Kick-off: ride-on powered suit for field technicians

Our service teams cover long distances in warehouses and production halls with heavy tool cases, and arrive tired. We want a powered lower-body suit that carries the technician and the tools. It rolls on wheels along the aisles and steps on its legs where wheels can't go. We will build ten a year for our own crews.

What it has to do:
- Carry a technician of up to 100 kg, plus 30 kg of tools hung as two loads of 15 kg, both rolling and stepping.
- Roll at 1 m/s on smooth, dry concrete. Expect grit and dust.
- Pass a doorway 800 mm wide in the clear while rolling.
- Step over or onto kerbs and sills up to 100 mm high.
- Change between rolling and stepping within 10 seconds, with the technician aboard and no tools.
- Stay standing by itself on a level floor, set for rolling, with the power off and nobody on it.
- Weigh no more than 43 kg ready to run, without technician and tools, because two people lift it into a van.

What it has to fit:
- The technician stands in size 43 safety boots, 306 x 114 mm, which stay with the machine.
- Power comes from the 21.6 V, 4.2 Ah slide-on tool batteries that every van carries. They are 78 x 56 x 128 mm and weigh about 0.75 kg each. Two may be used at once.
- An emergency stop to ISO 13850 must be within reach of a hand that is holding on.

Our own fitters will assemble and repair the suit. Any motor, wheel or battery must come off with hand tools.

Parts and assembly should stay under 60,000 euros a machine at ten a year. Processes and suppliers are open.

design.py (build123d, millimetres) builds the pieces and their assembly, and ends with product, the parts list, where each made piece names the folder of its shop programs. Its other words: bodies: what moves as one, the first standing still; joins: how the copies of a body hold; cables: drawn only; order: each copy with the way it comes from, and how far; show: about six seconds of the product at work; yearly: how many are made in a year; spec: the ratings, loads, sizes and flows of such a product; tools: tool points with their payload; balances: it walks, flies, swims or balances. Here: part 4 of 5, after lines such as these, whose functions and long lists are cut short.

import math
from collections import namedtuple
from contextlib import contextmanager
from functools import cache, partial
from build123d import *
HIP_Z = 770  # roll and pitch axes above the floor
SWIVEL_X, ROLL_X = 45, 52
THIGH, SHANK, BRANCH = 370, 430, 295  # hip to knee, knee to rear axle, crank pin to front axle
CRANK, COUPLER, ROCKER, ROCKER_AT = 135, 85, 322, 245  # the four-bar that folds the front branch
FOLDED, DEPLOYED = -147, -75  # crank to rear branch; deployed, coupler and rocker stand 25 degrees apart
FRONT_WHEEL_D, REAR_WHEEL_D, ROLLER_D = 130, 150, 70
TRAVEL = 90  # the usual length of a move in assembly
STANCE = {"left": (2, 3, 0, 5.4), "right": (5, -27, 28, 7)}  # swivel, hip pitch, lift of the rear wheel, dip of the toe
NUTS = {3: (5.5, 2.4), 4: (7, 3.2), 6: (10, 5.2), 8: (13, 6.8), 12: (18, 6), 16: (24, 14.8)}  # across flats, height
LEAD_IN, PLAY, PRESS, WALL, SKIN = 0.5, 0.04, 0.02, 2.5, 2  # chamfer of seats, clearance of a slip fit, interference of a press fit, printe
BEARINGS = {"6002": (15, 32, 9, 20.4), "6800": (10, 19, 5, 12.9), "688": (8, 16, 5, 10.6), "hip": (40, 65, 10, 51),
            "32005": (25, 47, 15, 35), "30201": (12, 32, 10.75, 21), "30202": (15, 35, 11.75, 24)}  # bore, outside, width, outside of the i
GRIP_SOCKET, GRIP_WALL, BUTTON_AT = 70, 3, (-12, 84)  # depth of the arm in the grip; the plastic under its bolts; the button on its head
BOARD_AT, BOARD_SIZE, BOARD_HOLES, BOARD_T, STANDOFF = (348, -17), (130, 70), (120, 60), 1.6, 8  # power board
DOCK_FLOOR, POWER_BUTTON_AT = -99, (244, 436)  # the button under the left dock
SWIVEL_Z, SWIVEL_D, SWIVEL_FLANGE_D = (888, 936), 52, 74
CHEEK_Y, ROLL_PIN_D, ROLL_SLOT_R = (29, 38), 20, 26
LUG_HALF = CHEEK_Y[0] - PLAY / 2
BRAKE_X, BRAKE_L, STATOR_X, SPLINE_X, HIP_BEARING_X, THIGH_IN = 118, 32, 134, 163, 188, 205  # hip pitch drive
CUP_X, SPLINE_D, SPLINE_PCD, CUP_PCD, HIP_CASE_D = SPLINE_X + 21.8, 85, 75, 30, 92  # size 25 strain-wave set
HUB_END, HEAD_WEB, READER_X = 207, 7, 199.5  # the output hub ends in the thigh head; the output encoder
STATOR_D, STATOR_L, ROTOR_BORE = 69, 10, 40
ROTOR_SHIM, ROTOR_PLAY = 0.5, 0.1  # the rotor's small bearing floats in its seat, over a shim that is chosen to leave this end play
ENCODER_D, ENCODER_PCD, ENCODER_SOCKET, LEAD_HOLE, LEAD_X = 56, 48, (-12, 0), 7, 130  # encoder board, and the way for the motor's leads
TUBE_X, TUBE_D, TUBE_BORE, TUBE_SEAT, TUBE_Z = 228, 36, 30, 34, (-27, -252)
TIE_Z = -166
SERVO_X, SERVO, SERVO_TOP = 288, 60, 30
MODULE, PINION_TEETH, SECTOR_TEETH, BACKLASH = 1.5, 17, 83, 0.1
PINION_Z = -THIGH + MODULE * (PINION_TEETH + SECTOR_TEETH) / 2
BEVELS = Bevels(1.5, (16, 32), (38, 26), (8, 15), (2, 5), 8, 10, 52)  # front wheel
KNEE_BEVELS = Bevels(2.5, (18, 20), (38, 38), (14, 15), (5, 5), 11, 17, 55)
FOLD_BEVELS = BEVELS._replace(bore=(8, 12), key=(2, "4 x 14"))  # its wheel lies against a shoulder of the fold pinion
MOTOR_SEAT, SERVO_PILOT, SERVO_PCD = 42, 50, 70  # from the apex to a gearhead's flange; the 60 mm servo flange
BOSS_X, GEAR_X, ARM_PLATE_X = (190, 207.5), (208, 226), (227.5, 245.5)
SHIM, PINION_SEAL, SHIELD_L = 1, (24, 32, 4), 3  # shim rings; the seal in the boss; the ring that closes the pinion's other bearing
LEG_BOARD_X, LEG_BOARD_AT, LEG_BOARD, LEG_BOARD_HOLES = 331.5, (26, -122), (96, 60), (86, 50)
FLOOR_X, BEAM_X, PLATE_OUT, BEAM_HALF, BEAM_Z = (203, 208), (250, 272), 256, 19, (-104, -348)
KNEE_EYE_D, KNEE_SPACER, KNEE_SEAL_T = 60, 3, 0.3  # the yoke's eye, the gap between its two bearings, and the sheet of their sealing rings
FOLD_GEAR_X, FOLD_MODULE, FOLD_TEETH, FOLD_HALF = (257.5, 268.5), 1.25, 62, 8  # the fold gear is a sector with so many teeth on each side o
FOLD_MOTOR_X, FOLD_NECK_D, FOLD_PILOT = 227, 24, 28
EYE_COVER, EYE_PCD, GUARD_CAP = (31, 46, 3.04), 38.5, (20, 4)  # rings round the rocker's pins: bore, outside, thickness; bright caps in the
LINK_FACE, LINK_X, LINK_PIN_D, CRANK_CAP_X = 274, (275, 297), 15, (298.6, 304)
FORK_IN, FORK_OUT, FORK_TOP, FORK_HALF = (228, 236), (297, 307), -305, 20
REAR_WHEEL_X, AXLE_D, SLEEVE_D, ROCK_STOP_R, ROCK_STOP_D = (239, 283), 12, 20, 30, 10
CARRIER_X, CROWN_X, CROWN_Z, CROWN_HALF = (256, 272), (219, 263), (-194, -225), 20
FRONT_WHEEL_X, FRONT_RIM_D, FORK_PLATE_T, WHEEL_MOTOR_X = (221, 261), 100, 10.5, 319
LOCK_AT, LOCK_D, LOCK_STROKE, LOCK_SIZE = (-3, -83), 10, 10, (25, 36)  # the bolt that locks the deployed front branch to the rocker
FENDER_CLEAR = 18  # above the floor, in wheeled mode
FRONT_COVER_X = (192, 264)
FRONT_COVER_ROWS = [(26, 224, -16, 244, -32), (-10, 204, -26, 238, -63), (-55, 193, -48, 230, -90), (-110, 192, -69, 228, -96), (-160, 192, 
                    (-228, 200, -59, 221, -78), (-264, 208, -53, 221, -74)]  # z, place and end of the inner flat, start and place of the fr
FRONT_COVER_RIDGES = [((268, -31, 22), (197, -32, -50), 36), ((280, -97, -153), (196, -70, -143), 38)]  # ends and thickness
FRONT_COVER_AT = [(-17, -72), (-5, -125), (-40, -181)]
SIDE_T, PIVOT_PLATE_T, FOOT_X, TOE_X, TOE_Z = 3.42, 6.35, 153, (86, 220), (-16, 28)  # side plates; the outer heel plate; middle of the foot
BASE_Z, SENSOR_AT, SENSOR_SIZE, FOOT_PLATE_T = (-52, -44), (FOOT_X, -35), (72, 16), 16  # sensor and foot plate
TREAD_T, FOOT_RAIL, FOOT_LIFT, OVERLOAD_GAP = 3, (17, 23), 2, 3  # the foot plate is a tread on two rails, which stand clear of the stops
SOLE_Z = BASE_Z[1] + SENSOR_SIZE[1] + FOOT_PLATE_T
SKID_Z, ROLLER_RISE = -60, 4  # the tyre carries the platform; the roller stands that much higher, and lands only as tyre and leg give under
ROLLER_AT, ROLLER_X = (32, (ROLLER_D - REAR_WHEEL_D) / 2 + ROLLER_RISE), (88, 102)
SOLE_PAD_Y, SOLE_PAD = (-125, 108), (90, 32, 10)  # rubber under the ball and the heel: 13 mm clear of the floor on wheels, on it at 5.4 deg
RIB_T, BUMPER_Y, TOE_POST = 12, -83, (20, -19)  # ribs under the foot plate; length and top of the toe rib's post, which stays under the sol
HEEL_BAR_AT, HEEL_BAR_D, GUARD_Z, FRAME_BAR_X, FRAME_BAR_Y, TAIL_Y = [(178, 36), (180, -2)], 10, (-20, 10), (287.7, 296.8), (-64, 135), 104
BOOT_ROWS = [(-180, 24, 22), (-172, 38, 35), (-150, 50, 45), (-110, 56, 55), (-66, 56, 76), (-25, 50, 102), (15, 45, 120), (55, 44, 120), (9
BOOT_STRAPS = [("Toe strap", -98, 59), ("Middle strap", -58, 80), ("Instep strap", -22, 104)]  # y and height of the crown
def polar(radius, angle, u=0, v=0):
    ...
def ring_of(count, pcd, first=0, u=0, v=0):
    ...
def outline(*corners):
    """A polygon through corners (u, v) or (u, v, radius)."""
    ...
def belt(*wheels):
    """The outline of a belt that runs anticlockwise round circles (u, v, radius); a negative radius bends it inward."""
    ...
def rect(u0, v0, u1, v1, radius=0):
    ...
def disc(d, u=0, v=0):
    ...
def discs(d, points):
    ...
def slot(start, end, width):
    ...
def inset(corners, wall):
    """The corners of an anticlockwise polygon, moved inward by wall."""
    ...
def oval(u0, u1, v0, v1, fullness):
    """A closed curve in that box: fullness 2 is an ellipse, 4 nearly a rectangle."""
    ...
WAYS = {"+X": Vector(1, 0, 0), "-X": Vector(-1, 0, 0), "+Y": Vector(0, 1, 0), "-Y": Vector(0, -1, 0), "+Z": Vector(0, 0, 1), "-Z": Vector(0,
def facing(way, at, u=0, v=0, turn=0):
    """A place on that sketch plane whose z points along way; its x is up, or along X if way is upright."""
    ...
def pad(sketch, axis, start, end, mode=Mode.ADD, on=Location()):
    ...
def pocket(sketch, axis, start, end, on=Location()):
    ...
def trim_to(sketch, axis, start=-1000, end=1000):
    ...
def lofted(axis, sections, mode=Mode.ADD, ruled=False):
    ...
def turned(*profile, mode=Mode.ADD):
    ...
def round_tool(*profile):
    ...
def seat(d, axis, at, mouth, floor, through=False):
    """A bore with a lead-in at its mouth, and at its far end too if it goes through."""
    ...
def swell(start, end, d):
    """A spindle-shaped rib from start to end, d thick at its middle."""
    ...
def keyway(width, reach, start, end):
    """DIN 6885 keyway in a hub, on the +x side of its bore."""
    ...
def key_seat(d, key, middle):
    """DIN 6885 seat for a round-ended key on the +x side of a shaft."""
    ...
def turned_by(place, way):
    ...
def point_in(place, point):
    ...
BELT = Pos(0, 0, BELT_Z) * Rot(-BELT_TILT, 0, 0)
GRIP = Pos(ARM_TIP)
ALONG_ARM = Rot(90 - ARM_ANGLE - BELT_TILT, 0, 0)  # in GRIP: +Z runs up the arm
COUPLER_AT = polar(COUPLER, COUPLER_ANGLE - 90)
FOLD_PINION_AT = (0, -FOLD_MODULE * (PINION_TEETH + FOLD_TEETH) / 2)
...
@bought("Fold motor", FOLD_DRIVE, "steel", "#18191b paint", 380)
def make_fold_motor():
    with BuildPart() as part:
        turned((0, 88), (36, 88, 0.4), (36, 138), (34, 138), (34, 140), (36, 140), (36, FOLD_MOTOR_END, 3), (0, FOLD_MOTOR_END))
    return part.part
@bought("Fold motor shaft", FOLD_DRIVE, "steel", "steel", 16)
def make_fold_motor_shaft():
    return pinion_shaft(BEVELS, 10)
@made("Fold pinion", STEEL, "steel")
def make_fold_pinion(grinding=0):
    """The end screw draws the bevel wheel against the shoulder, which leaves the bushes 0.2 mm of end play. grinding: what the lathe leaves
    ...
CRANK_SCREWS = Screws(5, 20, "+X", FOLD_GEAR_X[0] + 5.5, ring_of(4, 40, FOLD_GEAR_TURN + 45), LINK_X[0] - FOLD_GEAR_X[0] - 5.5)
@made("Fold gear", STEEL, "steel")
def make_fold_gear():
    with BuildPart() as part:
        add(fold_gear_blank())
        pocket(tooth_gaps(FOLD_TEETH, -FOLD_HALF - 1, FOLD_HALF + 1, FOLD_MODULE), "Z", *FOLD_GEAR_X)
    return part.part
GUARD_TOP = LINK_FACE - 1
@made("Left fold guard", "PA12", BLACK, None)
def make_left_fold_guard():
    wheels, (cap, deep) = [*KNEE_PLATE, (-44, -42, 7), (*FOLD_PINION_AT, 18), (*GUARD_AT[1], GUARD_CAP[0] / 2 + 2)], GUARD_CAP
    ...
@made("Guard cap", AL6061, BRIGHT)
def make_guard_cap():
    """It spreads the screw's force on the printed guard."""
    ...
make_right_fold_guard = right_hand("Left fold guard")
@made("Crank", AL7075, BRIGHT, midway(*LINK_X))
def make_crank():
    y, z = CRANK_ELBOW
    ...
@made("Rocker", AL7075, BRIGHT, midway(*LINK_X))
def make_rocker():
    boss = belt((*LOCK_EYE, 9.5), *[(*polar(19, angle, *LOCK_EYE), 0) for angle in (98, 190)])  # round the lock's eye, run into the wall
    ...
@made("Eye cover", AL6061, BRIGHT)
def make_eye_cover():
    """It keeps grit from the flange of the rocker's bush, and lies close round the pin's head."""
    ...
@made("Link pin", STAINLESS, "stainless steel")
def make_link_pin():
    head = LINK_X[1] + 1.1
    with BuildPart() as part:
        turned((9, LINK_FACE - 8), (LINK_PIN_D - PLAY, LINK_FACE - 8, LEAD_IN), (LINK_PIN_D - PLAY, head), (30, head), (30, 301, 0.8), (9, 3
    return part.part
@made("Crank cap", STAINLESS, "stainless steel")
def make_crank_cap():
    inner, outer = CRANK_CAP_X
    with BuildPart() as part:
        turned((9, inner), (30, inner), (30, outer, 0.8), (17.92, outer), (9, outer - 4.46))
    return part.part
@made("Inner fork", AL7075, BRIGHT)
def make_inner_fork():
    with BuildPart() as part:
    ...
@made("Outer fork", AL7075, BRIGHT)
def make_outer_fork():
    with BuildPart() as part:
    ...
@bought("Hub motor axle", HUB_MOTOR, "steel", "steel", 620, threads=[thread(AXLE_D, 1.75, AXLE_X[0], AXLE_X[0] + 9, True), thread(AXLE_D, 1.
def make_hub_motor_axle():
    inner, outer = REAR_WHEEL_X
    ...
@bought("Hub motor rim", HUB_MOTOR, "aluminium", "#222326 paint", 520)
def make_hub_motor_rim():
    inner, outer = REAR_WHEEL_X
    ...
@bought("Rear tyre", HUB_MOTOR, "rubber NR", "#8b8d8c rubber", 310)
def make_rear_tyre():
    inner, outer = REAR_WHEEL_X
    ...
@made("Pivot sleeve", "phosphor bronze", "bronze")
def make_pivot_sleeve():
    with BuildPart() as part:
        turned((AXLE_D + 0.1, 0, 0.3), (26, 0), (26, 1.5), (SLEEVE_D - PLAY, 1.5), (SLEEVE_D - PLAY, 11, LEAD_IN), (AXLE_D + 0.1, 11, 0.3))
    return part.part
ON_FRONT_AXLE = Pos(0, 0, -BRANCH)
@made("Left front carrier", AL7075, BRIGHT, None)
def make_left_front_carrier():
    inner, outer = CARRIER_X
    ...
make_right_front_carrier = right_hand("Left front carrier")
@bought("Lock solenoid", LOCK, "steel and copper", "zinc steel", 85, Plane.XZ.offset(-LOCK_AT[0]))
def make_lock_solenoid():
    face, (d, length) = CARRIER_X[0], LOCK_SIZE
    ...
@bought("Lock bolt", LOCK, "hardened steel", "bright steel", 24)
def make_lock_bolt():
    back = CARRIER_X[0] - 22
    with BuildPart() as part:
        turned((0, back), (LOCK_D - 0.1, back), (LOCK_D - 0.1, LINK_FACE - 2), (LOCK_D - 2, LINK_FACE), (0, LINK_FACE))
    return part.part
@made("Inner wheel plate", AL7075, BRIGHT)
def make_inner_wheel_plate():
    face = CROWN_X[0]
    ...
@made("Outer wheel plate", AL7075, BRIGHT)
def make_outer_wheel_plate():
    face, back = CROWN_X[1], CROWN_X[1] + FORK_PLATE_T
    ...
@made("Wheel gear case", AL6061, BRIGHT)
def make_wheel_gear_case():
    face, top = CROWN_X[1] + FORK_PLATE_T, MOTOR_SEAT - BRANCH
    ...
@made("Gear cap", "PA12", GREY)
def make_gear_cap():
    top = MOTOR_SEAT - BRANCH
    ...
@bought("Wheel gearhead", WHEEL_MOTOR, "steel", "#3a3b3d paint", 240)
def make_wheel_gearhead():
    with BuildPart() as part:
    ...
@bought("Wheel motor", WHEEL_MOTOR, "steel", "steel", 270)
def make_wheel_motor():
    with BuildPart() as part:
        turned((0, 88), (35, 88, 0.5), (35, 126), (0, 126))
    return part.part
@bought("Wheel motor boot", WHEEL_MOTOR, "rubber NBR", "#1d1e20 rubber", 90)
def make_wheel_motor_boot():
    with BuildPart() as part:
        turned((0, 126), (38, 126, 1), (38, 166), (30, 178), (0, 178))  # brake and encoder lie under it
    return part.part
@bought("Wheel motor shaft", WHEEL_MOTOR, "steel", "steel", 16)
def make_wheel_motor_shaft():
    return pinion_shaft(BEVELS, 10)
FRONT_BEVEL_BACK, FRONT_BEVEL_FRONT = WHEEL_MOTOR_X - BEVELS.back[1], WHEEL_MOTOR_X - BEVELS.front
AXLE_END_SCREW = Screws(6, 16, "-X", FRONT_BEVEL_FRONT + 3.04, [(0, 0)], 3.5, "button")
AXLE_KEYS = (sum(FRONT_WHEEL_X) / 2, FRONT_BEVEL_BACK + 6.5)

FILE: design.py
@made("Front axle", AL7075, BRIGHT)
def make_front_axle():
    head, end = CROWN_X[0] - BEARINGS["6002"][2], FRONT_BEVEL_FRONT - 0.46
    with BuildPart() as part:
        turned((0, head - 3), (20, head - 3, 0.8), (20, head), (15, head), (15, end, LEAD_IN), (0, end))
        for middle in AXLE_KEYS:
            key_seat(15, KEYS[5], middle)
        AXLE_END_SCREW.tap(piece=ON_X)
    return part.part


@made("Axle spacer", AL7075, BRIGHT)
def make_axle_spacer():
    return spacer(FRONT_BEVEL_BACK - CROWN_X[1] - BEARINGS["6002"][2])


@made("Front hub", AL6061, BRIGHT)
def make_front_hub():
    (inner, outer), (first, last) = FRONT_WHEEL_X, CROWN_X
    middle, rim = (inner + outer) / 2, FRONT_RIM_D - PLAY
    with BuildPart() as part:
        turned((15, first, LEAD_IN), (19, first), (19, inner), (26, inner), (26, middle - 1.5), (rim - 4, middle - 1.5), (rim - 4, inner), (rim, inner, LEAD_IN), (rim, outer, LEAD_IN), (rim - 4, outer),
               (rim - 4, middle + 1.5), (26, middle + 1.5), (26, outer), (19, outer), (19, last), (15, last, LEAD_IN))
        pocket(discs(22, ring_of(6, 60)), "Z", inner, outer)
        keyway(5, 7.5 + KEYS[5][3], first, last)
    return part.part


@bought("Front tyre", "polyurethane tyre 130 x 40, bore 100", "TPU", "#b3b3b1 rubber", 240)
def make_front_tyre():
    inner, outer = FRONT_WHEEL_X
    with BuildPart() as part:
        revolve(Plane.XZ * outline((FRONT_RIM_D / 2, inner), (FRONT_WHEEL_D / 2, inner, 10), (FRONT_WHEEL_D / 2, outer, 10), (FRONT_RIM_D / 2, outer)), Axis.Z)
    return part.part


def front_cover_section(inner, flat_end, front_start, front, wall=0):
    outer, reach = FRONT_COVER_X[1], 10 * bool(wall)
    return outline(*inset([(inner, 40 + reach), (inner, flat_end, 5), (front_start, front, 5), (outer + reach, front), (outer + reach, 40 + reach)], wall))


@made("Left front cover", "PA12", "#cbccd0 paint", None)
def make_left_front_cover():
    rows = FRONT_COVER_ROWS
    with BuildPart() as part:
        lofted("Z", [(z, front_cover_section(*row)) for z, *row in rows])
        for ridge in FRONT_COVER_RIDGES:
            swell(*ridge)
        lofted("Z", [(z, front_cover_section(*row, SKIN + 0.2)) for z, *row in rows], Mode.SUBTRACT)
        trim_to(outline((-120, 24), (-120, -262), (-48, -262, 6), (-34, -237, 8), (-2, -235, 10), (22, -214, 10), (22, -82, 20), (-22, 24)), "X", 180, FRONT_COVER_X[1] - 0.5)
        pad(discs(10, FRONT_COVER_AT), "X", FRONT_COVER_X[0] + 1.5, CARRIER_X[0])
        FRONT_COVER_SCREWS.clear(60)
    return part.part


make_right_front_cover = right_hand("Left front cover")


def fender_side(radius):
    """Faceted round the tyre's front half, and running up under the front cover."""
    corners = [(*polar(radius / math.cos(math.radians(18)), angle, 0, -BRANCH), radius / 2) for angle in (180, 216, 252)]
    return outline((20, -204), (-radius + 4, -204), *corners, (20, -BRANCH - radius + 2))


@made("Fender", "PA12", "#b9b9ba paint", midway(*FRONT_WHEEL_X))
def make_fender():
    inner, outer = FRONT_WHEEL_X
    with BuildPart() as part:
        lofted("X", [(inner - 10, fender_side(52)), (inner + 2, fender_side(70)), (outer - 2, fender_side(70)), (outer + 10, fender_side(52))], ruled=True)
        pocket(disc(FRONT_WHEEL_D + 5, 0, -BRANCH), "X", inner + 2, outer - 2)
        add(ON_FRONT_AXLE * ON_X * round_tool((0, inner - 7.5), (100, inner - 7.5), (135, inner + 2), (135, outer - 2), (100, outer + 7.5), (0, outer + 7.5)), mode=Mode.SUBTRACT)
        pocket(belt((0, -BRANCH, 34), (40, -BRANCH - 34, 0), (40, -190, 0), (-CROWN_HALF - 1, -190, 0), (-25, 22 - BRANCH, 9)), "X", inner - 20, outer + 20)
        pocket(rect(-80, -226, 0, -200), "X", inner - 20, outer + 20)
        pad(outline((-CROWN_HALF, -204), (-CROWN_HALF - 4, -204), (-CROWN_HALF - 4, -222), (-36, -228), (-36, -230), (-CROWN_HALF, -230)), "X", inner, outer)
        pocket(rect(-100, -100, 100, FENDER_CLEAR - FRONT_WHEEL_D / 2), "X", inner - 20, outer + 20, about_x(-wheeled_tilt(), 0, -BRANCH))  # its lower edge is level in wheeled mode
        FENDER_SCREWS.clear(60)
    return part.part


# ---------------------------------------------------------------- platform
PLATE = "#cfcdc6 paint"
GUARD_MIDDLE = Plane.XY.offset(sum(GUARD_Z) / 2)
TO_OUTER_TOE = Pos(TOE_IN[1] - TOE_X[0], 0, 0)


@made("Toe plate", AL6061, PLATE, midway(TOE_X[0], TOE_IN[0]))
def make_toe_plate():
    with BuildPart() as part:
        pad(outline((-188, TOE_Z[1], 2), (-188, -17, 2), (-160, -17, 3), (-160, -36, 3), (-178, -36, 2), (-178, -49, 2), (-122, SKID_Z, 10), (-64, SKID_Z, 6), (-50, -53, 6), (-22, -53, 2), (-22, 8, 2),
                    (-42, TOE_Z[1], 2)), "X", TOE_X[0], TOE_IN[0])
        pocket(rect(-141, -40, -95, 16, 10), "X", TOE_X[0], TOE_IN[0])
        for screws in (TOE_GUARD_SCREWS, SKID_SCREWS, BASE_TOE_SCREWS):
            screws[0].clear()
        for screws in (TOE_RIB_SCREWS[1], BUMPER_SCREWS):
            screws.clear(piece=TO_OUTER_TOE)
        LAP_SCREWS[0].tap(SIDE_T)
    return part.part


def heel_plate_side(*top):
    return outline((-48, -55, 3), (135, -55, 8), (150, -36, 8), (190, -12, 8), (187, 44, 8), (169, 44, 8), (150, 26, 10), *top)


@made("Inner heel plate", AL6061, PLATE, midway(HEEL_X[0], TOE_X[0]))
def make_inner_heel_plate():
    with BuildPart() as part:
        pad(heel_plate_side((130, 20, 14), (-48, 24, 2)), "X", HEEL_X[0], TOE_X[0])
        pocket([rect(-3, -20, 25, 12, 5), rect(43, -19, 71, 13, 5), rect(90, -12, 120, 14, 5), disc(8.2, *ROLLER_AT)], "X", HEEL_X[0], TOE_X[0])
        for screws in (BASE_HEEL_SCREWS, HEEL_RIB_SCREWS, LAP_SCREWS, HEEL_BAR_SCREWS):
            screws[0].clear()
    return part.part


STUD_D, STUD_HOLE, STUD_END = 8, 8.03, TOE_X[1] - NUTS[8][1] - 2


@made("Stop stud", STEEL, "blackened steel", threads=[thread(STUD_D, 1.25, STUD_END, TOE_X[1] + 2, True)])
def make_stop_stud():
    """Its nut draws the collar against the heel plate; its nose runs in the fork's arc slot."""
    with BuildPart() as part:
        turned((0, STUD_END), (STUD_D, STUD_END, 0.8), (STUD_D, HEEL_X[1]), (18, HEEL_X[1]), (18, FORK_IN[0] - 0.15), (ROCK_STOP_D, FORK_IN[0] - 0.15), (ROCK_STOP_D, FORK_IN[1] - 1, LEAD_IN), (0, FORK_IN[1] - 1))
    return part.part


@made("Outer heel plate", AL7075, PLATE, midway(TOE_X[1], HEEL_X[1]))
def make_outer_heel_plate():
    with BuildPart() as part:
        pad(heel_plate_side((130, 16, 14), (22, 18, 10), (-2, 32, 10), (-32, 32, 8), (-54, 12, 10), (BUMPER_Y - 10, 12, 3), (BUMPER_Y - 10, -46, 3), (-48, -46, 4)), "X", TOE_X[1], HEEL_X[1])
        pocket([rect(20, -38, 94, 8, 6), rect(-24, -40, 14, -19, 6), rect(-72, -36, -47, 1, 6), outline((114, -38, 6), (134, -38, 6), (169, -10, 6), (169, 22, 6), (134, 7, 6), (114, 7, 6)),
                disc(SLEEVE_D), disc(STUD_HOLE, *ROCK_STOP_AT)], "X", TOE_X[1], HEEL_X[1])
        for screws in (BASE_HEEL_SCREWS[1], TOE_RIB_SCREWS[1], HEEL_RIB_SCREWS[1], LAP_SCREWS[1], HEEL_BAR_SCREWS[1], TAIL_SCREWS[0], BUMPER_SCREWS):
            screws.clear()
    return part.part


def foot_plan(half):
    """A plan that is the same on both sides of the foot's middle, from corners (half width, y, radius) that run from toe to heel."""
    return outline(*[(FOOT_X + c[0], *c[1:]) for c in half], *[(FOOT_X - c[0], *c[1:]) for c in half[::-1]])


TOE_HALF, HEEL_HALF = TOE_IN[1] - FOOT_X, TOE_X[1] - FOOT_X
FOOT_MIDDLE = Plane.YZ.offset(FOOT_X)


@made("Base plate", AL6061, BRIGHT, FOOT_MIDDLE)
def make_base_plate():
    notch = FOOT_X - ROLLER_X[1] - 10
    with BuildPart() as part:
        pad(foot_plan([(TOE_HALF, -178, 2), (TOE_HALF, -21), (HEEL_HALF, -21), (HEEL_HALF, -5), (notch, -5, 5), (notch, 72, 5), (HEEL_HALF, 72), (HEEL_HALF, 125, 2)]), "Z", *BASE_Z)
        pocket([foot_plan([(46, -162, 5), (46, -145, 5)]), foot_plan([(53, -103, 6), (53, -70, 8), (30, -70, 6), (20, -76, 6)]), foot_plan([(31, 4, 6), (31, 88, 6)]), disc(40, *SENSOR_AT)], "Z", *BASE_Z)
        pocket([foot_plan([(53, y - 12, 5), (53, y + 12, 5)]) for y in SOLE_PAD_Y], "Z", BASE_Z[1], BASE_Z[0] + 2)  # over the sole pads
        SENSOR_SCREWS.clear(4.2)
        PAD_SCREWS.tap(BASE_Z[1] - BASE_Z[0])
        middle = Pos(FOOT_X, 0, sum(BASE_Z) / 2)
        for screws in (BASE_TOE_SCREWS[0], BASE_HEEL_SCREWS[0]):  # both edges alike, as the plate serves either foot
            screws.tap()
            screws.tap(piece=middle * Rot(0, 180, 0) * middle.inverse())
    return part.part


@made("Sole pad", "rubber NR", "black rubber")
def make_sole_pad():
    width, length, thick = SOLE_PAD
    with BuildPart() as part:
        pad(rect(-width / 2, -length / 2, width / 2, length / 2, 4), "Z", 0, thick)
    return part.part


@made("Toe guard", AL6061, PLATE, FOOT_MIDDLE)
def make_toe_guard():
    with BuildPart() as part:
        pad(foot_plan([(45, -208, 3), (TOE_HALF, -190, 3), (TOE_HALF, -170)]), "Z", *TOE_Z)
        pocket(foot_plan([(43, -204, 8), (52, -195, 8), (52, -160)]), "Z", *TOE_Z)
        pocket(rect(FOOT_X - 39, TOE_Z[0] + 10, FOOT_X + 39, TOE_Z[1] - 12, 4), "Y", -208, -200)
        for screws in TOE_GUARD_SCREWS:
            screws.tap(TOE_HALF - 52)
    return part.part


@made("Skid", AL6061, BRIGHT, FOOT_MIDDLE)
def make_skid():
    with BuildPart() as part:
        pad(outline((-160, BASE_Z[0]), (-160, BASE_Z[0] - 1.6), (-122, SKID_Z, 10), (-64, SKID_Z, 6), (-50, BASE_Z[0] - 1.6), (-50, BASE_Z[0])), "X", *TOE_IN)
        pocket(rect(FOOT_X - 52, -143, FOOT_X + 52, -58, 6), "Z", BASE_Z[0], SKID_Z)
        for screws in SKID_SCREWS:
            screws.tap(TOE_HALF - 52)
    return part.part


def foot_rib(y, inner, outer, post, end_screws):
    """A beam across the base, with a post (length, top) that takes the wheel frame's moment to the roller's side."""
    (low, top), (length, high) = RIB_Z, post
    with BuildPart() as part:
        pad(outline((inner, low), (outer, low), (outer, high, 2), (outer - length, high, 2), (outer - length, top, 4), (inner, top)), "Y", y - RIB_T / 2, y + RIB_T / 2)
        pocket(slot((inner + 25, (low + top) / 2), (FOOT_X - 8, (low + top) / 2), 7), "Y", y - RIB_T / 2, y + RIB_T / 2)
        for screws in end_screws:
            screws.tap()
    return part.part


@made("Toe rib", AL7075, BRIGHT, Plane.XZ.offset(-BUMPER_Y))
def make_toe_rib():
    return foot_rib(BUMPER_Y, *TOE_IN, TOE_POST, TOE_RIB_SCREWS)


@made("Heel rib", AL7075, BRIGHT, Plane.XZ.offset(-TAIL_Y))
def make_heel_rib():
    with BuildPart() as part:
        add(foot_rib(TAIL_Y, *TOE_X, (RIB_T, GUARD_Z[1]), HEEL_RIB_SCREWS))
        TAIL_SCREWS[0].clear()
    return part.part


@made("Toe pad", "acetal (POM)", "white plastic")
def make_toe_pad():
    with BuildPart() as part:
        pad(rect(-8, -7, 8, 7, 1), "Z", 0, RIB_Z[1] - RIB_Z[0])
        PAD_SCREWS.clear(10, Pos(PAD_SCREWS.places[0].position - Vector(0, 0, 8)))
    return part.part


@bought("Force sensor", "three-axis force sensor 72 x 16, 2 kN, 200 N m off centre, with amplifier, 5 V, 0.5 to 4.5 V out", AL7075, "#3a3b3d paint", 140, FOOT_MIDDLE, threads=SENSOR_SCREWS.threads() + FOOT_PLATE_SCREWS.threads())
def make_force_sensor():
    wide, high = SENSOR_SIZE
    with BuildPart() as part:
        pad(disc(wide, *SENSOR_AT), "Z", BASE_Z[1], BASE_Z[1] + high - 2)
        pad(disc(46, *SENSOR_AT), "Z", BASE_Z[1], BASE_Z[1] + high)
        SENSOR_SCREWS.socket()
        FOOT_PLATE_SCREWS.socket()
    return part.part


@made("Foot plate", AL7075, BRIGHT, FOOT_MIDDLE)
def make_foot_plate():
    (inner, outer), low, y = FOOT_RAIL, SOLE_Z - FOOT_PLATE_T, SENSOR_AT[1]
    with BuildPart() as part:
        pad(foot_plan([(40, -174, 12), (44, -84, 20), (32, -20, 20), (32, 118, 8)]), "Z", SOLE_Z - TREAD_T, SOLE_Z)
        pad(foot_plan([(outer, -174), (outer, 118)]), "Z", low + FOOT_LIFT, SOLE_Z)
        pad(disc(2 * outer - 2, *SENSOR_AT), "Z", low, SOLE_Z)
        pocket([foot_plan([(inner, -180), (inner, y - outer, 7)]), foot_plan([(inner, y + outer, 7), (inner, 124)])], "Z", low, SOLE_Z - TREAD_T)
        pocket([foot_plan([(inner - 2, start, 7), (inner - 2, end, 7)]) for start, end in ((-166, -120), (-112, -64), (-4, 58), (81, 110))] + [disc(20, *SENSOR_AT)], "Z", low, SOLE_Z)
        FOOT_PLATE_SCREWS.clear(FOOT_PLATE_T - FOOT_PLATE_SCREWS.grip)
        BOOT_SCREWS.clear()
    return part.part


def boot_section(half, height, grown=0, sole=0):
    half, low, top = half + grown, SOLE_Z + sole, SOLE_Z + height + grown
    crown = min(0.78 * half, 0.55 * (top - low))
    return outline((FOOT_X - half, low, 3), (FOOT_X + half, low, 3), (FOOT_X + 0.88 * half, top, crown), (FOOT_X - 0.88 * half, top, crown))


def boot_body(grown=0, sole=0, rows=BOOT_ROWS, mode=Mode.ADD):
    lofted("Y", [(y, boot_section(half, height, grown, sole)) for y, half, height in rows], mode)


BOOT = "safety boot with three straps and sole inserts, size 43, 306 x 114"


@bought("Boot", BOOT, "PA6", "#1b1d22 plastic", 480, FOOT_MIDDLE, threads=BOOT_SCREWS.threads())
def make_boot():
    with BuildPart() as part:
        boot_body()
        with BuildPart():  # toe cap and welt
            boot_body(1)
            trim_to(outline((-190, SOLE_Z), (130, SOLE_Z), (130, SOLE_Z + 20), (-112, SOLE_Z + 14), (-134, SOLE_Z + 60), (-190, SOLE_Z + 60)), "X")
        boot_body(-3, 10, BOOT_ROWS[1:-1], Mode.SUBTRACT)
        pocket(oval(FOOT_X - 34, FOOT_X + 34, 4, 110, 2.6), "Z", SOLE_Z + 60, SOLE_Z + 130)
        BOOT_SCREWS.socket()
    return part.part


def boot_strap(name, y, height):
    @bought(name, BOOT, "PA6", "#a9c24a plastic", 8, FOOT_MIDDLE)
    def make():
        with BuildPart() as part:
            boot_body(3, -2)
            trim_to(outline(*[(y + 0.55 * down + side * 8, SOLE_Z + height - down) for side, down in ((-1, 17), (1, 17), (1, -12), (-1, -12))]), "X")
            boot_body(mode=Mode.SUBTRACT)
        return part.part


for strap in BOOT_STRAPS:
    boot_strap(*strap)
ROLLER = "roller 70 x 14 with ball bearing and spacer sleeve, bore 8, 100 kg"
sleeve("Roller sleeve", ROLLER, 8.1, 13, ROLLER_X[1] + 1 - TOE_X[0], material="steel", finish="steel", grams=10)


@bought("Roller", ROLLER, "TPU", "#26262a rubber", 60)
def make_roller():
    width = ROLLER_X[1] - ROLLER_X[0]
    with BuildPart() as part:
        revolve(Plane.XZ * outline((6.55, 0), (ROLLER_D / 2, 0, 5), (ROLLER_D / 2, width, 5), (6.55, width)), Axis.Z)
    return part.part


@made("Heel bar", AL6061, BRIGHT)
def make_heel_bar():
    with BuildPart() as part:
        turned((0, TOE_X[0]), (HEEL_BAR_D, TOE_X[0], 0.3), (HEEL_BAR_D, TOE_X[1], 0.3), (0, TOE_X[1]))
        for screws in HEEL_BAR_SCREWS:
            screws.tap(piece=facing("+X", 0, *HEEL_BAR_AT[0]))
    return part.part

@made("Bumper", AL7075, PLATE, GUARD_MIDDLE)
def make_bumper():
    back, outer, front, rear = FRAME_BAR_Y[0], FRAME_BAR_X[1], BUMPER_Y - RIB_T / 2, BUMPER_Y + RIB_T / 2
    with BuildPart() as part:
        pad(outline((HEEL_X[1], front), (264, front, 6), (287, -79, 2), (287, back - 6, 2), (outer, back - 6), (outer, back), (285.5, back), (281, -74, 8), (270, rear, 12), (HEEL_X[1], rear)), "Z", *GUARD_Z)
        pocket(rect(245, GUARD_Z[0] + 8, 262, GUARD_Z[1] - 8, 3), "Y", front, rear)
        BUMPER_SCREWS.tap()
        FRAME_BAR_SCREWS.clear()
    return part.part


@made("Frame bar", AL7075, BRIGHT, midway(*FRAME_BAR_X))
def make_frame_bar():
    (front, back), (low, top) = FRAME_BAR_Y, GUARD_Z
    with BuildPart() as part:
        pad(outline((front, low), (back, low, 6), (back, top, 6), (18, top, 10), (8, 16, 12), (-8, 16, 12), (-18, top, 10), (front, top)), "X", *FRAME_BAR_X)
        pocket([rect(start, low + 6, end, top - 6, 4) for start, end in ((-46, -18), (18, 53), (60, 95), (113, 130))], "X", *FRAME_BAR_X)
        seat(SLEEVE_D, "X", (0, 0), *FRAME_BAR_X, through=True)
        FRAME_BAR_SCREWS.tap()
        TAIL_SCREWS[1].clear()
    return part.part


@made("Tail block", AL7075, BRIGHT, GUARD_MIDDLE)
def make_tail_block():
    with BuildPart() as part:
        pad(rect(HEEL_X[1], GUARD_Z[0], FRAME_BAR_X[0], GUARD_Z[1]), "Y", TAIL_Y - RIB_T / 2, TAIL_Y + RIB_T / 2)
        pocket(rect(HEEL_X[1] + 16, GUARD_Z[0] + 6, FRAME_BAR_X[0] - 14, GUARD_Z[1] - 6, 4), "Y", TAIL_Y - RIB_T / 2, TAIL_Y + RIB_T / 2)
        for screws in TAIL_SCREWS:
            screws.tap()
    return part.part


# ---------------------------------------------------------------- the pose
def wheeled_hip():
    """The hip's angle at which both wheels of a deployed leg stand on the floor."""
    _, y, z = point_in(four_bar(DEPLOYED)[0], (0, 0, -BRANCH)) + Vector(0, 0, SHANK)
    lean = math.atan2(z, -y) + math.asin((REAR_WHEEL_D - FRONT_WHEEL_D) / 2 / math.hypot(y, z))
    return math.degrees(math.acos((HIP_Z - REAR_WHEEL_D / 2 - SHANK * math.cos(lean)) / THIGH))


def standing_knee(hip, lift=0):
    """The knee's angle that holds the rear wheel that far above the floor."""
    return math.degrees(math.acos((HIP_Z - lift - REAR_WHEEL_D / 2 - THIGH * math.cos(math.radians(hip))) / SHANK)) - hip


def wheeled_tilt():
    """The front branch's angle to the plumb line when both wheels stand on the floor."""
    return wheeled_hip() + standing_knee(wheeled_hip()) + four_bar(DEPLOYED)[0].orientation.X


COPIES, BODIES, JOINS, STEPS = {}, {"waist": []}, [], [[]]

class Side:
    """Fits one side's pieces in their order. It is told the left side's places, and mirrors them for the right."""

    def __init__(self, name):
        self.name, self.sign, self.last = name, 1 if name == "left" else -1, {}
        self.swivel, self.hip, lift, dip = STANCE[name]
        self.knee = standing_knee(self.hip, lift)
        self.lean = self.hip + self.knee - dip
        hip = Pos(SWIVEL_X, 0, HIP_Z) * Rot(0, 0, self.swivel) * Pos(-SWIVEL_X, 0, 0)
        thigh = hip * about_x(self.hip)
        shank = thigh * about_x(self.knee, 0, -THIGH)
        front, rocker = (shank * frame for frame in four_bar(FOLDED))
        foot = shank * about_x(-self.lean, 0, -SHANK)
        self.frames = {"waist": Location(), "belt": BELT, "swivel": hip, "outrigger": hip, "hip rotor": hip, "thigh": thigh, "knee pinion": thigh, "knee motor shaft": thigh, "rear branch": shank,
                       "fold pinion": shank, "fold motor shaft": shank, "crank": shank * about_x(FOLDED), "rocker": rocker, "front branch": front, "lock bolt": front, "front wheel": front,
                       "wheel motor shaft": front, "rear wheel": shank, "platform": foot, "roller": foot}
        self.frames["knee loop"] = thigh * about_x(self.knee / 2, 0, -THIGH) * Pos(self.knee / 2, self.knee, 0)  # the leads' slack swings out as the knee bends
        for plugs, height in (("upright plugs", 10), ("flat plugs", 4)):  # of the leg board; the right board is upside down
            self.frames[plugs] = thigh * Pos(LEG_BOARD_X - BOARD_T - height, *LEG_BOARD_AT) * Rot(0, 90 - 90 * self.sign, 0)
        self.on("waist")

    def on(self, link):
        self.link, self.frame = link, self.frames[link]

    def body(self, link):
        return "waist" if link in ("waist", "belt") else f"{self.name} {'thigh' if link.endswith(('plugs', 'loop')) else link}"

    def point(self, link, *point):
        x, y, z = point_in(self.frames[link], point)
        return [round(self.sign * x, 4), round(y, 4), round(z, 4)]

    def way(self, link, way):
        x, y, z = turned_by(self.frames[link], WAYS[way] if isinstance(way, str) else way).normalized()
        return [round(self.sign * x, 7), round(y, 7), round(z, 7)]

    def axis(self, link, way):
        return [self.sign * v for v in self.way(link, way)]

    def add(self, piece, place=Location(), link=None, **joins):
        """Lists a copy; joins names the kind of join, and the piece whose last copy it is joined to."""
        name, place = piece, self.frame * place
        if self.sign < 0:
            name, place = piece.replace("Left", "Right"), other_side(place, MIRRORS[piece] or Plane.YZ)
        COPIES.setdefault(name, []).append(place)
        copy = f"{name}-{len(COPIES[name])}"
        BODIES.setdefault(self.body(link or self.link), []).append(copy)
        JOINS.extend([copy, self.last[other], kind] for kind, other in joins.items())
        self.last[piece] = copy
        return copy

    def step(self, copies, way, travel=TRAVEL):
        """way: where the copies come from, or a dictionary of the straight moves that lead out of their place."""
        if isinstance(way, dict):
            STEPS[-1].append({"put": copies, "path": [[reach * v for v in self.way(self.link, move)] for move, reach in way.items()]})
        else:
            STEPS[-1].append({"put": copies, "from": self.way(self.link, way), "travel": travel})

    def put(self, piece, way, place=Location(), travel=TRAVEL, link=None, **joins):
        self.step([self.add(piece, place, link, **joins)], way, travel)

    def each(self, piece, places, way, link=None, **joins):
        self.step([self.add(piece, place, link, **joins) for place in places], way)

    def screw(self, *sets, place=Location(), link=None, past=2):
        for screws in sets:
            way = turned_by(place * screws.places[0], WAYS["+Z"])
            if screws.washer:
                self.step([self.add("Washer M4", place * at * Pos(0, 0, -screws.washer), link) for at in screws.places], way, screws.length)
            self.step([self.add(screw(screws), place * at, link) for at in screws.places], way, screws.length + past)

    def pin(self, dowels, piece):
        self.step([self.add(dowel(dowels), at, press=piece) for at in dowels.places], turned_by(dowels.places[0], WAYS["-Z"]), dowels.length + 25)

    def inserts(self, screws, shell):
        self.step([self.add("Insert", at * Pos(0, 0, -screws.grip), press=shell) for at in screws.places], turned_by(screws.places[0], WAYS["+Z"]), 6)

    def nuts(self, piece, screws, place=Location(), travel=TRAVEL):
        self.step([self.add(piece, place * at * Pos(0, 0, -screws.grip) * Rot(180, 0, 0)) for at in screws.places], turned_by(place * screws.places[0], WAYS["-Z"]), travel)

    # Rings and bushes that are pressed are drawn size on size with their shaft (k5) or seat (H7), where no PRESS is taken off
    def bearing(self, name, way, place, inner, outer, seat):
        """Both rings of a bearing, each on its link; the outer one is pressed into seat."""
        self.step([self.add(f"{name} inner ring", place, inner), self.add(f"{name} outer ring", place, outer, press=seat)], way)

    def key(self, size, d, middle, place, link=None):
        self.put(f"Key {size} mm", turned_by(place, WAYS["+X"]), place * Pos(d / 2 - KEYS[size][2], 0, middle), 20, link)

    def drive(self, place, piece="Servo drive"):
        self.put(piece, turned_by(place, WAYS["+Z"]), place, 30)
        self.screw(drive_screws(place))

    def join(self, piece, other, kind):
        JOINS.append([self.last[piece], self.last[other], kind])

    @contextmanager
    def aside(self, name, way, travel=TRAVEL):
        """What is fitted inside is built as a group, which then comes from way."""
        name, link = f"{self.name} {name}", self.link
        STEPS.append([])
        yield
        steps = STEPS.pop()
        STEPS[-1].append({"group": name, "steps": steps})
        self.on(link)
        self.step([f"@{name}"], way, travel)


def along_x(x, y=0, z=0, turn=0):
    return facing("+X", x, y, z, turn)


# ---------------------------------------------------------------- order of assembly
def fit_hip(s):
    s.on("outrigger")
    s.put("Left outrigger", "+Z")
    s.put("Rotor shim", "+X", along_x(ROTOR_SEAT_X))
    s.put("Lead grommet", "+Y", facing("-Y", CHEEK_Y[1], LEAD_X, 0), press="Left outrigger")
    s.step([s.add("Hip stator", along_x(STATOR_X), glue="Left outrigger"), s.add("Hip winding", along_x(STATOR_X + STATOR_L)), s.add("Hip winding", facing("-X", STATOR_X))], "+X")
    with s.aside("hip rotor", "+X"):
        s.on("hip rotor")
        s.put("Rotor shaft", "+X", ON_X)
        s.put("Hip rotor", "+X", along_x(STATOR_X - 2), glue="Rotor shaft")
        small = along_x(ROTOR_SEAT_X + ROTOR_SHIM + ROTOR_PLAY)
        s.step([s.add("Bearing 6800 inner ring", small, press="Rotor shaft"), s.add("Bearing 6800 outer ring", small, "outrigger")], "-X")
        for (width, middle), d in zip(ROTOR_KEYS.items(), (8, 11)):
            s.key(width, d, middle, ON_X)
        s.put("Wave generator", "+X", ON_X)
        s.put("Set screw", "-Z", ON_X * facing("-X", -10.5, 0, WAVE_SET_X), 12)
    s.step([s.add("Brake body", ON_X), s.add("Brake disc", ON_X, "hip rotor")], "-X")
    s.put("Encoder magnet", "-X", along_x(MAGNET_X), link="hip rotor", glue="Rotor shaft")
    s.put("Encoder board", "-X", along_x(BRAKE_X - BRAKE_L - BOARD_T))
    s.screw(BRAKE_SCREWS)
    s.put("Circular spline", "+X", ON_X)
    with s.aside("hip output", "+X"):
        s.put("Gear housing", "+X", ON_X)
        s.bearing("Hip bearing", "+X", along_x(HIP_BEARING_X), "thigh", "outrigger", "Gear housing")
        s.on("thigh")
        s.put("Output hub", "-X", ON_X, press="Hip bearing inner ring")
        s.bearing("Bearing 688", "-X", along_x(CUP_X - 5), "hip rotor", "thigh", "Output hub")
        s.put("Flexspline", "-X", ON_X)
        s.put("Cup clamp", "-X", along_x(CUP_X - 8.3))
        s.screw(CUP_SCREWS)
        s.pin(OUTPUT_DOWELS, "Output hub")
    s.join("Bearing 688 inner ring", "Rotor shaft", "press")
    s.put("Bearing retainer", "+X", ON_X)
    s.screw(SPLINE_SCREWS)
    s.put("Hip encoder reader", "+X", along_x(READER_X), glue="Bearing retainer")

    with s.aside("hip block", "-X"):
        s.on("swivel")
        s.put("Hip block", "+Z")
        for way, y in (("-Y", -LUG_HALF), ("+Y", LUG_HALF - 25)):
            s.put("Roll bush", way, facing("+Y", y, ROLL_X, 0), press="Hip block")
    s.put("Roll pin", "-Y", ON_Y)
    s.put("Washer M16", "+Y", facing("+Y", CHEEK_Y[1], ROLL_X, 0))
    s.put("Roll nut", "+Y", facing("+Y", ROLL_NUT_Y, ROLL_X, 0))
    s.on("swivel")
    for screws, way in zip(ROLL_SCREWS, ("-Y", "+Y")):
        s.put("Washer M8", way, screws.places[0] * Pos(0, 0, -ROLL_WASHER_T))
        s.screw(screws)
    with s.aside("clevis", "+Z"):
        s.put("Clevis", "+Z")
        s.put("Swivel spindle", "+Z", Pos(SWIVEL_X, 0, -HIP_Z))
        s.screw(SPINDLE_SCREWS)
        s.bearing("Bearing 32005", "+Z", Pos(SWIVEL_X, 0, SWIVEL_Z[0] - HIP_Z), "swivel", "waist", "Swivel housing")
        s.join("Bearing 32005 inner ring", "Swivel spindle", "press")
        s.put("Swivel spacer", "+Z", Pos(SWIVEL_X, 0, SWIVEL_Z[0] + BEARINGS["32005"][2] - HIP_Z))
    s.pin(TRUNNION_DOWELS, "Clevis")
    s.screw(TRUNNION_SCREWS, TRUNNION_PIVOT)


def fit_bevel_drive(s, link, apex, turn, motor, shaft, pair=BEVELS, pinion="Bevel pinion"):
    """A gear motor with its bevel pinion, which lies against the shaft's shoulder; turn is that of the wheel it meshes with."""
    place, out = apex * Rot(0, 0, (turn * pair.teeth[1] + 180) / pair.teeth[0]) * Rot(180, 0, 0), turned_by(apex, WAYS["+Z"])
    with s.aside(link, out):
        s.step([s.add(piece, apex) for piece in motor] + [s.add(shaft, place, link)], out)
        s.put(pinion, -out, place, link=link, glue=shaft)


def fit_thigh(s):
    s.on("thigh")
    with s.aside("thigh", "+X"):
        s.put("Thigh head", "+X")
        s.put("Hip encoder ring", "-X", along_x(READER_X), glue="Thigh head")
        s.put("Thigh tube", "-Z", Pos(TUBE_X, 0, 0), glue="Thigh head")
        s.put("Knee yoke", "-Z", glue="Thigh tube")
        STEPS[-1].append({"put": [s.add("Cable tie", Pos(TUBE_X, 0, TIE_Z) * Rot(0, 0, -45), tie="Thigh tube")], "in_place": "tied"})
        s.put("Drive plate", "+Y")
        s.each("Cable clip 18", [facing("+Y", DRIVE_PLATE_Y, TUBE_X, z, turn) for z, turn in zip(TUBE_BOLT_Z, (90, -90))], "+Y")
        s.screw(TUBE_BOLTS)
        s.nuts("Nut M6", TUBE_BOLTS)
        s.drive(KNEE_DRIVE)
    s.screw(OUTPUT_SCREWS)
    s.bearing("Bearing 32005", "-X", along_x(KNEE_CONE_X[0], 0, -THIGH), "rear branch", "thigh", "Knee yoke")
    s.last["First knee cone"] = s.last["Bearing 32005 inner ring"]
    s.put("Knee spacer", "+X", along_x(KNEE_CUP_X[0], 0, -THIGH), link="rear branch")
    s.bearing("Bearing 32005", "+X", facing("-X", KNEE_CONE_X[1], 0, -THIGH), "rear branch", "thigh", "Knee yoke")
    turn = -s.knee * SECTOR_TEETH / PINION_TEETH
    pinion = about_x(turn, 0, PINION_Z)
    s.bearing("Bearing 30201", "-X", along_x(PINION_CONE_X[0], 0, PINION_Z), "knee pinion", "thigh", "Knee yoke")
    s.put("Pinion seal", "-X", along_x(BOSS_X[0] + 0.5, 0, PINION_Z), press="Knee yoke")
    s.on("knee pinion")
    with s.aside("knee pinion", "+X"):
        s.put("Knee pinion", "+X", pinion * ON_X, press="Bearing 30201 inner ring")
        s.put("Pinion shim", "-X", pinion * along_x(PINION_SHOULDERS[0] - SHIM))
        s.put("Pinion shield", "+X", pinion * along_x(PINION_SHOULDERS[1]))
    s.bearing("Bearing 30202", "+X", facing("-X", PINION_CONE_X[1], 0, PINION_Z), "knee pinion", "thigh", "Knee yoke")
    s.join("Bearing 30202 inner ring", "Knee pinion", "press")
    s.put("Pinion cap", "-X", pinion * along_x(BOSS_X[0]))
    s.screw(PINION_END_SCREW, place=pinion)
    s.put("Pinion spacer", "+X", pinion * along_x(PINION_CONE_X[1]))
    s.key("5 x 18", 15, KNEE_KEY_X, pinion * ON_X)
    s.put("Knee bevel wheel", "+X", pinion * along_x(SERVO_X))
    s.put("End washer", "+X", pinion * along_x(WHEEL_FRONT))
    s.screw(BEVEL_END_SCREW, place=pinion)
    s.on("thigh")
    s.put("Bevel box", "+X")
    s.screw(BEVEL_BOX_SCREWS)
    fit_bevel_drive(s, "knee motor shaft", ON_SERVO, turn, ("Knee gearhead", "Knee motor", "Knee encoder cap"), "Gearhead shaft", KNEE_BEVELS, "Knee bevel pinion")
    s.screw(SERVO_SCREWS)
    for way, place in (("+Y", Location()), ("-Y", TO_FRONT_GUARD)):
        s.put("Nip guard", way, place)
        s.screw(NIP_GUARD_SCREW, place=place)


def fit_fold_drive(s):
    turn = (180 - (FOLDED + FOLD_GEAR_TURN - 180) * FOLD_TEETH) / PINION_TEETH
    shaft = about_x(turn, *FOLD_PINION_AT)
    with s.aside("fold drive", "-X"):
        s.put("Fold mount", "-X")
        s.put("Link bush", "-X", along_x(FOLD_NECK_X[0], *FOLD_PINION_AT), press="Fold mount")
        s.put("Link bush", "+X", facing("-X", FOLD_NECK_X[1], *FOLD_PINION_AT), press="Fold mount")
        s.on("fold pinion")
        s.put("Fold pinion", "+X", shaft * ON_X)
        s.key(FOLD_BEVELS.key[1], FOLD_BEVELS.bore[1], FOLD_KEY_X, shaft * ON_X)
        s.put("Fold bevel wheel", "-X", shaft * along_x(FOLD_MOTOR_X))
        s.put("Fold washer", "-X", shaft * facing("-X", FOLD_WHEEL_X[0]))
        s.screw(FOLD_END_SCREW, place=shaft)
        s.on("rear branch")
        fit_bevel_drive(s, "fold motor shaft", ON_FOLD_MOTOR, turn, ("Fold gearhead", "Fold motor"), "Fold motor shaft")
        s.screw(FOLD_MOTOR_SCREWS, past=FOLD_MOTOR_END - MOTOR_SEAT)
    s.screw(FOLD_MOUNT_SCREWS)


def fit_rear_branch(s):
    s.on("rear branch")
    s.put("Knee seal", "-X", along_x(KNEE_CONE_X[0]))
    s.put("Knee seal", "+X", facing("-X", KNEE_CONE_X[1]))
    s.put("Knee sector", {tuple(turned_by(about_x(-s.knee), WAYS["-Z"])): 14, "-X": TRAVEL}, SECTOR)  # its rim passes the yoke's eye, and then rises into the mesh
    s.put("Knee shim", "+X", along_x(KNEE_CONE_X[1] + KNEE_SEAL_T))
    with s.aside("rear branch", "+X"):
        s.put("Left rear branch", "+X")
        for place in BRANCH_DRIVES:
            s.drive(place)
        s.put("Cable clip 10", "+Y", facing("+Y", BEAM_HALF, *BRANCH_CLIP_AT, -90))
        s.screw(BRANCH_CLIP_SCREW)
    fit_fold_drive(s)
    s.put("Left knee housing", "-X")
    s.put("Knee shaft", "-X", SECTOR, 110, press="Bearing 32005 inner ring")
    s.join("Knee shaft", "First knee cone", "press")
    s.pin(SECTOR_DOWELS, "Knee sector")
    s.screw(SECTOR_SCREWS, KNEE_SHAFT_SCREWS, BRANCH_SCREWS)
    s.put("Crank sleeve", "+X", ON_X)
    with s.aside("crank", "+X"):
        s.on("crank")
        s.put("Fold gear", "+X", ON_FOLD_GEAR)
        s.put("Crank bush", "-X", along_x(FOLD_GEAR_X[0]), press="Fold gear")
        s.put("Left fold guard", "+X", about_x(-FOLDED), link="rear branch")
        s.put("Crank", "+X")
        s.screw(CRANK_SCREWS)
        s.put("Crank bush", "+X", facing("-X", LINK_X[1]), press="Crank")
        fit_link_bushes(s, "Crank", -CRANK)
    s.each("Guard cap", [along_x(GUARD_TOP - GUARD_CAP[1], *at) for at in GUARD_AT[:2]], "+X")
    s.screw(GUARD_SCREWS)
    s.put("Crank cap", "+X", ON_X)
    s.screw(CRANK_CAP_SCREW)


def fit_link_bushes(s, link, z):
    s.put("Link bush", "-X", along_x(LINK_X[0], 0, z), press=link)
    s.put("Link bush", "+X", facing("-X", LINK_X[1], 0, z), press=link)


def fit_link_pin(s, link, at):
    s.on(link)
    s.put("Link pin", "+X", along_x(0, *at))
    s.screw(pin_screw(at))


def fit_front_branch(s):
    s.on("rocker")
    with s.aside("rocker", "+X"):
        s.put("Rocker", "+X")
        for z in (0, ROCKER):
            fit_link_bushes(s, "Rocker", z)
            s.put("Eye cover", "+X", along_x(LINK_X[1], 0, z))
        s.screw(EYE_SCREWS)
    fit_link_pin(s, "rear branch", (0, -ROCKER_AT))
    s.on("front branch")
    with s.aside("front branch", "-Y", 200):
        s.put("Left front carrier", "+X")
        s.drive(FRONT_DRIVE)
        s.step([s.add("Lock solenoid"), s.add("Lock bolt", along_x(0, *LOCK_AT), "lock bolt")], "-X")
        s.screw(LOCK_SCREWS)
        with s.aside("front wheel", "-Z"):
            s.on("front wheel")
            s.put("Front hub", "+X", along_x(0, 0, -BRANCH))
            s.put("Front tyre", "+X", along_x(0, 0, -BRANCH), glue="Front hub")
            with s.aside("front axle", "-X", 130):
                s.put("Front axle", "-X", along_x(0, 0, -BRANCH))
                s.on("front branch")
                with s.aside("inner wheel plate", "+X", 130):
                    s.put("Inner wheel plate", "+X")
                    s.bearing("Bearing 6002", "+X", along_x(CROWN_X[0] - BEARINGS["6002"][2], 0, -BRANCH), "front wheel", "front branch", "Inner wheel plate")
                s.join("Bearing 6002 inner ring", "Front axle", "press")
                s.key(5, 15, AXLE_KEYS[0], along_x(0, 0, -BRANCH), "front wheel")
        s.screw(CROWN_SCREWS[0])
        with s.aside("outer wheel plate", "+X"):
            s.put("Outer wheel plate", "+X")
            s.bearing("Bearing 6002", "-X", along_x(CROWN_X[1], 0, -BRANCH), "front wheel", "front branch", "Outer wheel plate")
        s.join("Bearing 6002 inner ring", "Front axle", "press")
        s.screw(CROWN_SCREWS[1])
        s.on("front wheel")
        s.put("Axle spacer", "+X", along_x(CROWN_X[1] + BEARINGS["6002"][2], 0, -BRANCH))
        s.key(5, 15, AXLE_KEYS[1], along_x(0, 0, -BRANCH))
        s.put("Bevel wheel", "+X", along_x(WHEEL_MOTOR_X, 0, -BRANCH))
        s.put("End washer", "+X", along_x(FRONT_BEVEL_FRONT, 0, -BRANCH))
        s.screw(AXLE_END_SCREW, place=ON_FRONT_AXLE)
        s.on("front branch")
        s.put("Wheel gear case", "+X")
        s.screw(CASE_SCREWS)
        fit_bevel_drive(s, "wheel motor shaft", ON_WHEEL_MOTOR, 0, ("Wheel gearhead", "Wheel motor", "Wheel motor boot"), "Wheel motor shaft")
        s.screw(WHEEL_MOTOR_SCREWS)
        s.put("Gear cap", "+X")
        s.screw(*GEAR_CAP_SCREWS)
        s.put("Fender", "-Y")
        s.screw(FENDER_SCREWS)
        s.put("Left front cover", "-X")
        s.screw(FRONT_COVER_SCREWS)
    fit_link_pin(s, "front branch", (0, 0))
    fit_link_pin(s, "front branch", COUPLER_AT)


def fit_platform(s):
    s.on("rear branch")
    axle = along_x(0, 0, -SHANK)
    with s.aside("platform", "-Z"):
        s.on("platform")
        s.put("Base plate", "+Z")
        s.each("Toe pad", [Pos(at.position - Vector(0, 0, 8)) for at in PAD_SCREWS.places], "+Z")
        s.screw(PAD_SCREWS)
        s.put("Force sensor", "+Z")
        s.screw(SENSOR_SCREWS)
        s.put("Foot plate", "+Z")
        s.screw(FOOT_PLATE_SCREWS)
        s.step([s.add(piece) for piece in ("Boot", *(strap[0] for strap in BOOT_STRAPS))], "+Z")
        s.screw(BOOT_SCREWS)
        s.each("Sole pad", [Pos(FOOT_X, y, BASE_Z[0] - SOLE_PAD[2]) for y in SOLE_PAD_Y], "-Z", glue="Base plate")
        s.put("Toe plate", "-X")
        s.screw(BASE_TOE_SCREWS[0])
        s.put("Skid", "-Z")
        s.put("Toe guard", "-Y")
        s.screw(SKID_SCREWS[0], TOE_GUARD_SCREWS[0])
        with s.aside("roller", "-X"):
            s.put("Inner heel plate", "-X")
            s.step([s.add("Roller sleeve", along_x(TOE_X[0], *ROLLER_AT)), s.add("Roller", along_x(ROLLER_X[0], *ROLLER_AT), "roller")], "+X")
            s.screw(ROLLER_BOLT)
            s.nuts("Nut M8", ROLLER_BOLT)
        s.screw(BASE_HEEL_SCREWS[0], LAP_SCREWS[0])
        s.each("Heel bar", [along_x(0, *at) for at in HEEL_BAR_AT], "+X")
        s.screw(HEEL_BAR_SCREWS[0])
        with s.aside("outer side", "+X", 150):
            s.put("Outer heel plate", "+X")
            s.put("Stop stud", "+X", along_x(0, *ROCK_STOP_AT))
            s.put("Nut M8", "-X", facing("-X", TOE_X[1], *ROCK_STOP_AT))
            s.put("Toe plate", "-X", TO_OUTER_TOE)
            s.screw(LAP_SCREWS[1])
            for rib, block, end_screws, block_screws in (("Toe rib", "Bumper", TOE_RIB_SCREWS, BUMPER_SCREWS), ("Heel rib", "Tail block", HEEL_RIB_SCREWS, TAIL_SCREWS[0])):
                s.put(rib, "-X")
                s.screw(end_screws[1])
                s.put(block, "+X")
                s.screw(block_screws)
        s.screw(*(screws[1] for screws in (BASE_TOE_SCREWS, SKID_SCREWS, TOE_GUARD_SCREWS, BASE_HEEL_SCREWS, HEEL_BAR_SCREWS)), TOE_RIB_SCREWS[0], HEEL_RIB_SCREWS[0])
        s.on("rear branch")
        s.put("Pivot sleeve", "+X", facing("-X", FORK_IN[0], 0, -SHANK))
        s.put("Inner fork", "+X")
        s.step([s.add("Hub motor axle", axle), s.add("Hub motor rim", axle, "rear wheel"), s.add("Rear tyre", axle, "rear wheel")], "+X")
        s.put("Axle nut", "-X", facing("-X", FORK_IN[0] - 11, 0, -SHANK), 8.5)
        s.put("Pivot sleeve", "+X", along_x(FORK_OUT[0] - 11, 0, -SHANK))
        s.on("platform")
        s.put("Frame bar", "+X")
        s.screw(FRAME_BAR_SCREWS, TAIL_SCREWS[1])
        s.on("rear branch")
        s.put("Outer fork", "+X")
        s.put("Axle nut", "+X", along_x(FORK_OUT[1], 0, -SHANK))
    s.pin(FORK_DOWELS, "Left rear branch")
    s.screw(FORK_SCREWS)

def fit_leg_covers(s):
    s.on("outrigger")
    for half, way, *screws in zip(("front", "rear"), ("-Y", "+Y"), COWL_SCREWS, COWL_RIM_SCREWS):
        s.put(f"Left {half} hip cover", way)
        s.screw(*screws)
    s.on("thigh")
    s.put("Knee cap", "+X")
    s.screw(*KNEE_CAP_SCREWS)
    with s.aside("thigh cover", "-Y", 130):
        s.put("Left thigh cover", "-Y")
        s.inserts(LEG_BOARD_SCREWS, "Left thigh cover")
        s.put("Leg board", "-X", ON_LEG_BOARD, 8)
        s.screw(LEG_BOARD_SCREWS, LEG_BOARD_BOLT)
        s.nuts("Nut M3", LEG_BOARD_BOLT)
    s.screw(COVER_SCREWS)


def fit_waist_arm(s, board, button):
    s.on("waist")
    back = turned_by(BELT, WAYS["+Y"])
    with s.aside("waist arm", "+X"):
        s.put("Left waist spar", "+X", SPAR)
        s.drive(HIP_DRIVE)
        s.put("Board rail", "+X", BELT)
        with s.aside("control arm", "+X"):
            s.put("Arm clamp", "+X", BELT)
            s.put("Control arm", -back, BELT)
            s.screw(ARM_SCREWS)
            s.join("Control arm", "Arm clamp", "clamp")
            s.put("Grip", turned_by(ALONG_ARM, WAYS["+Z"]), GRIP)
            s.nuts("Nut M4", GRIP_SCREWS, GRIP, 20)
            s.screw(GRIP_SCREWS, place=GRIP)
            s.put(button, "+Z", GRIP * Pos(0, *BUTTON_AT))
            s.step([s.add("Hip strap", ON_STRAP), s.add("Strap buckle", ON_STRAP)], "+X")
            s.screw(STRAP_SCREW)
        s.pin(CLAMP_DOWELS, "Arm clamp")
        s.screw(CLAMP_SCREWS)
        s.each("Board spacer", [at * Pos(0, 0, -BOARD_SCREWS.grip) for at in BOARD_SCREWS.places], "+X")
        s.put(board, "+X", ON_BOARD)
        s.screw(BOARD_SCREWS)
        if board == "Vision computer":
            s.drive(CONTROLLER, "Motion controller")
        else:
            s.drive(CONTROLLER, "Brake chopper")
            s.drive(RESISTOR, "Brake resistor")
        with s.aside("battery dock", back):
            s.put("Left battery dock", back, BELT)
            s.inserts(SHELL_DOCK_SCREWS, "Left battery dock")
            s.step([s.add("Dock sleeve", at * Pos(0, 0, -DOCK_SCREWS.grip), press="Left battery dock") for at in DOCK_SCREWS.places], "+X", 60)
            s.step([s.add("Battery shoe", BELT), s.add("Battery pack", BELT)], back)
            s.screw(SHOE_SCREWS)
            if board == "Power board":
                s.put("Power button", turned_by(BELT, WAYS["-Z"]), BELT * facing("-Z", DOCK_FLOOR, *POWER_BUTTON_AT))
                s.put("Power button nut", turned_by(BELT, WAYS["+Z"]), BELT * facing("+Z", DOCK_FLOOR + 3, *POWER_BUTTON_AT), 34)
        s.screw(DOCK_SCREWS)
    s.screw(*SPAR_SCREWS)
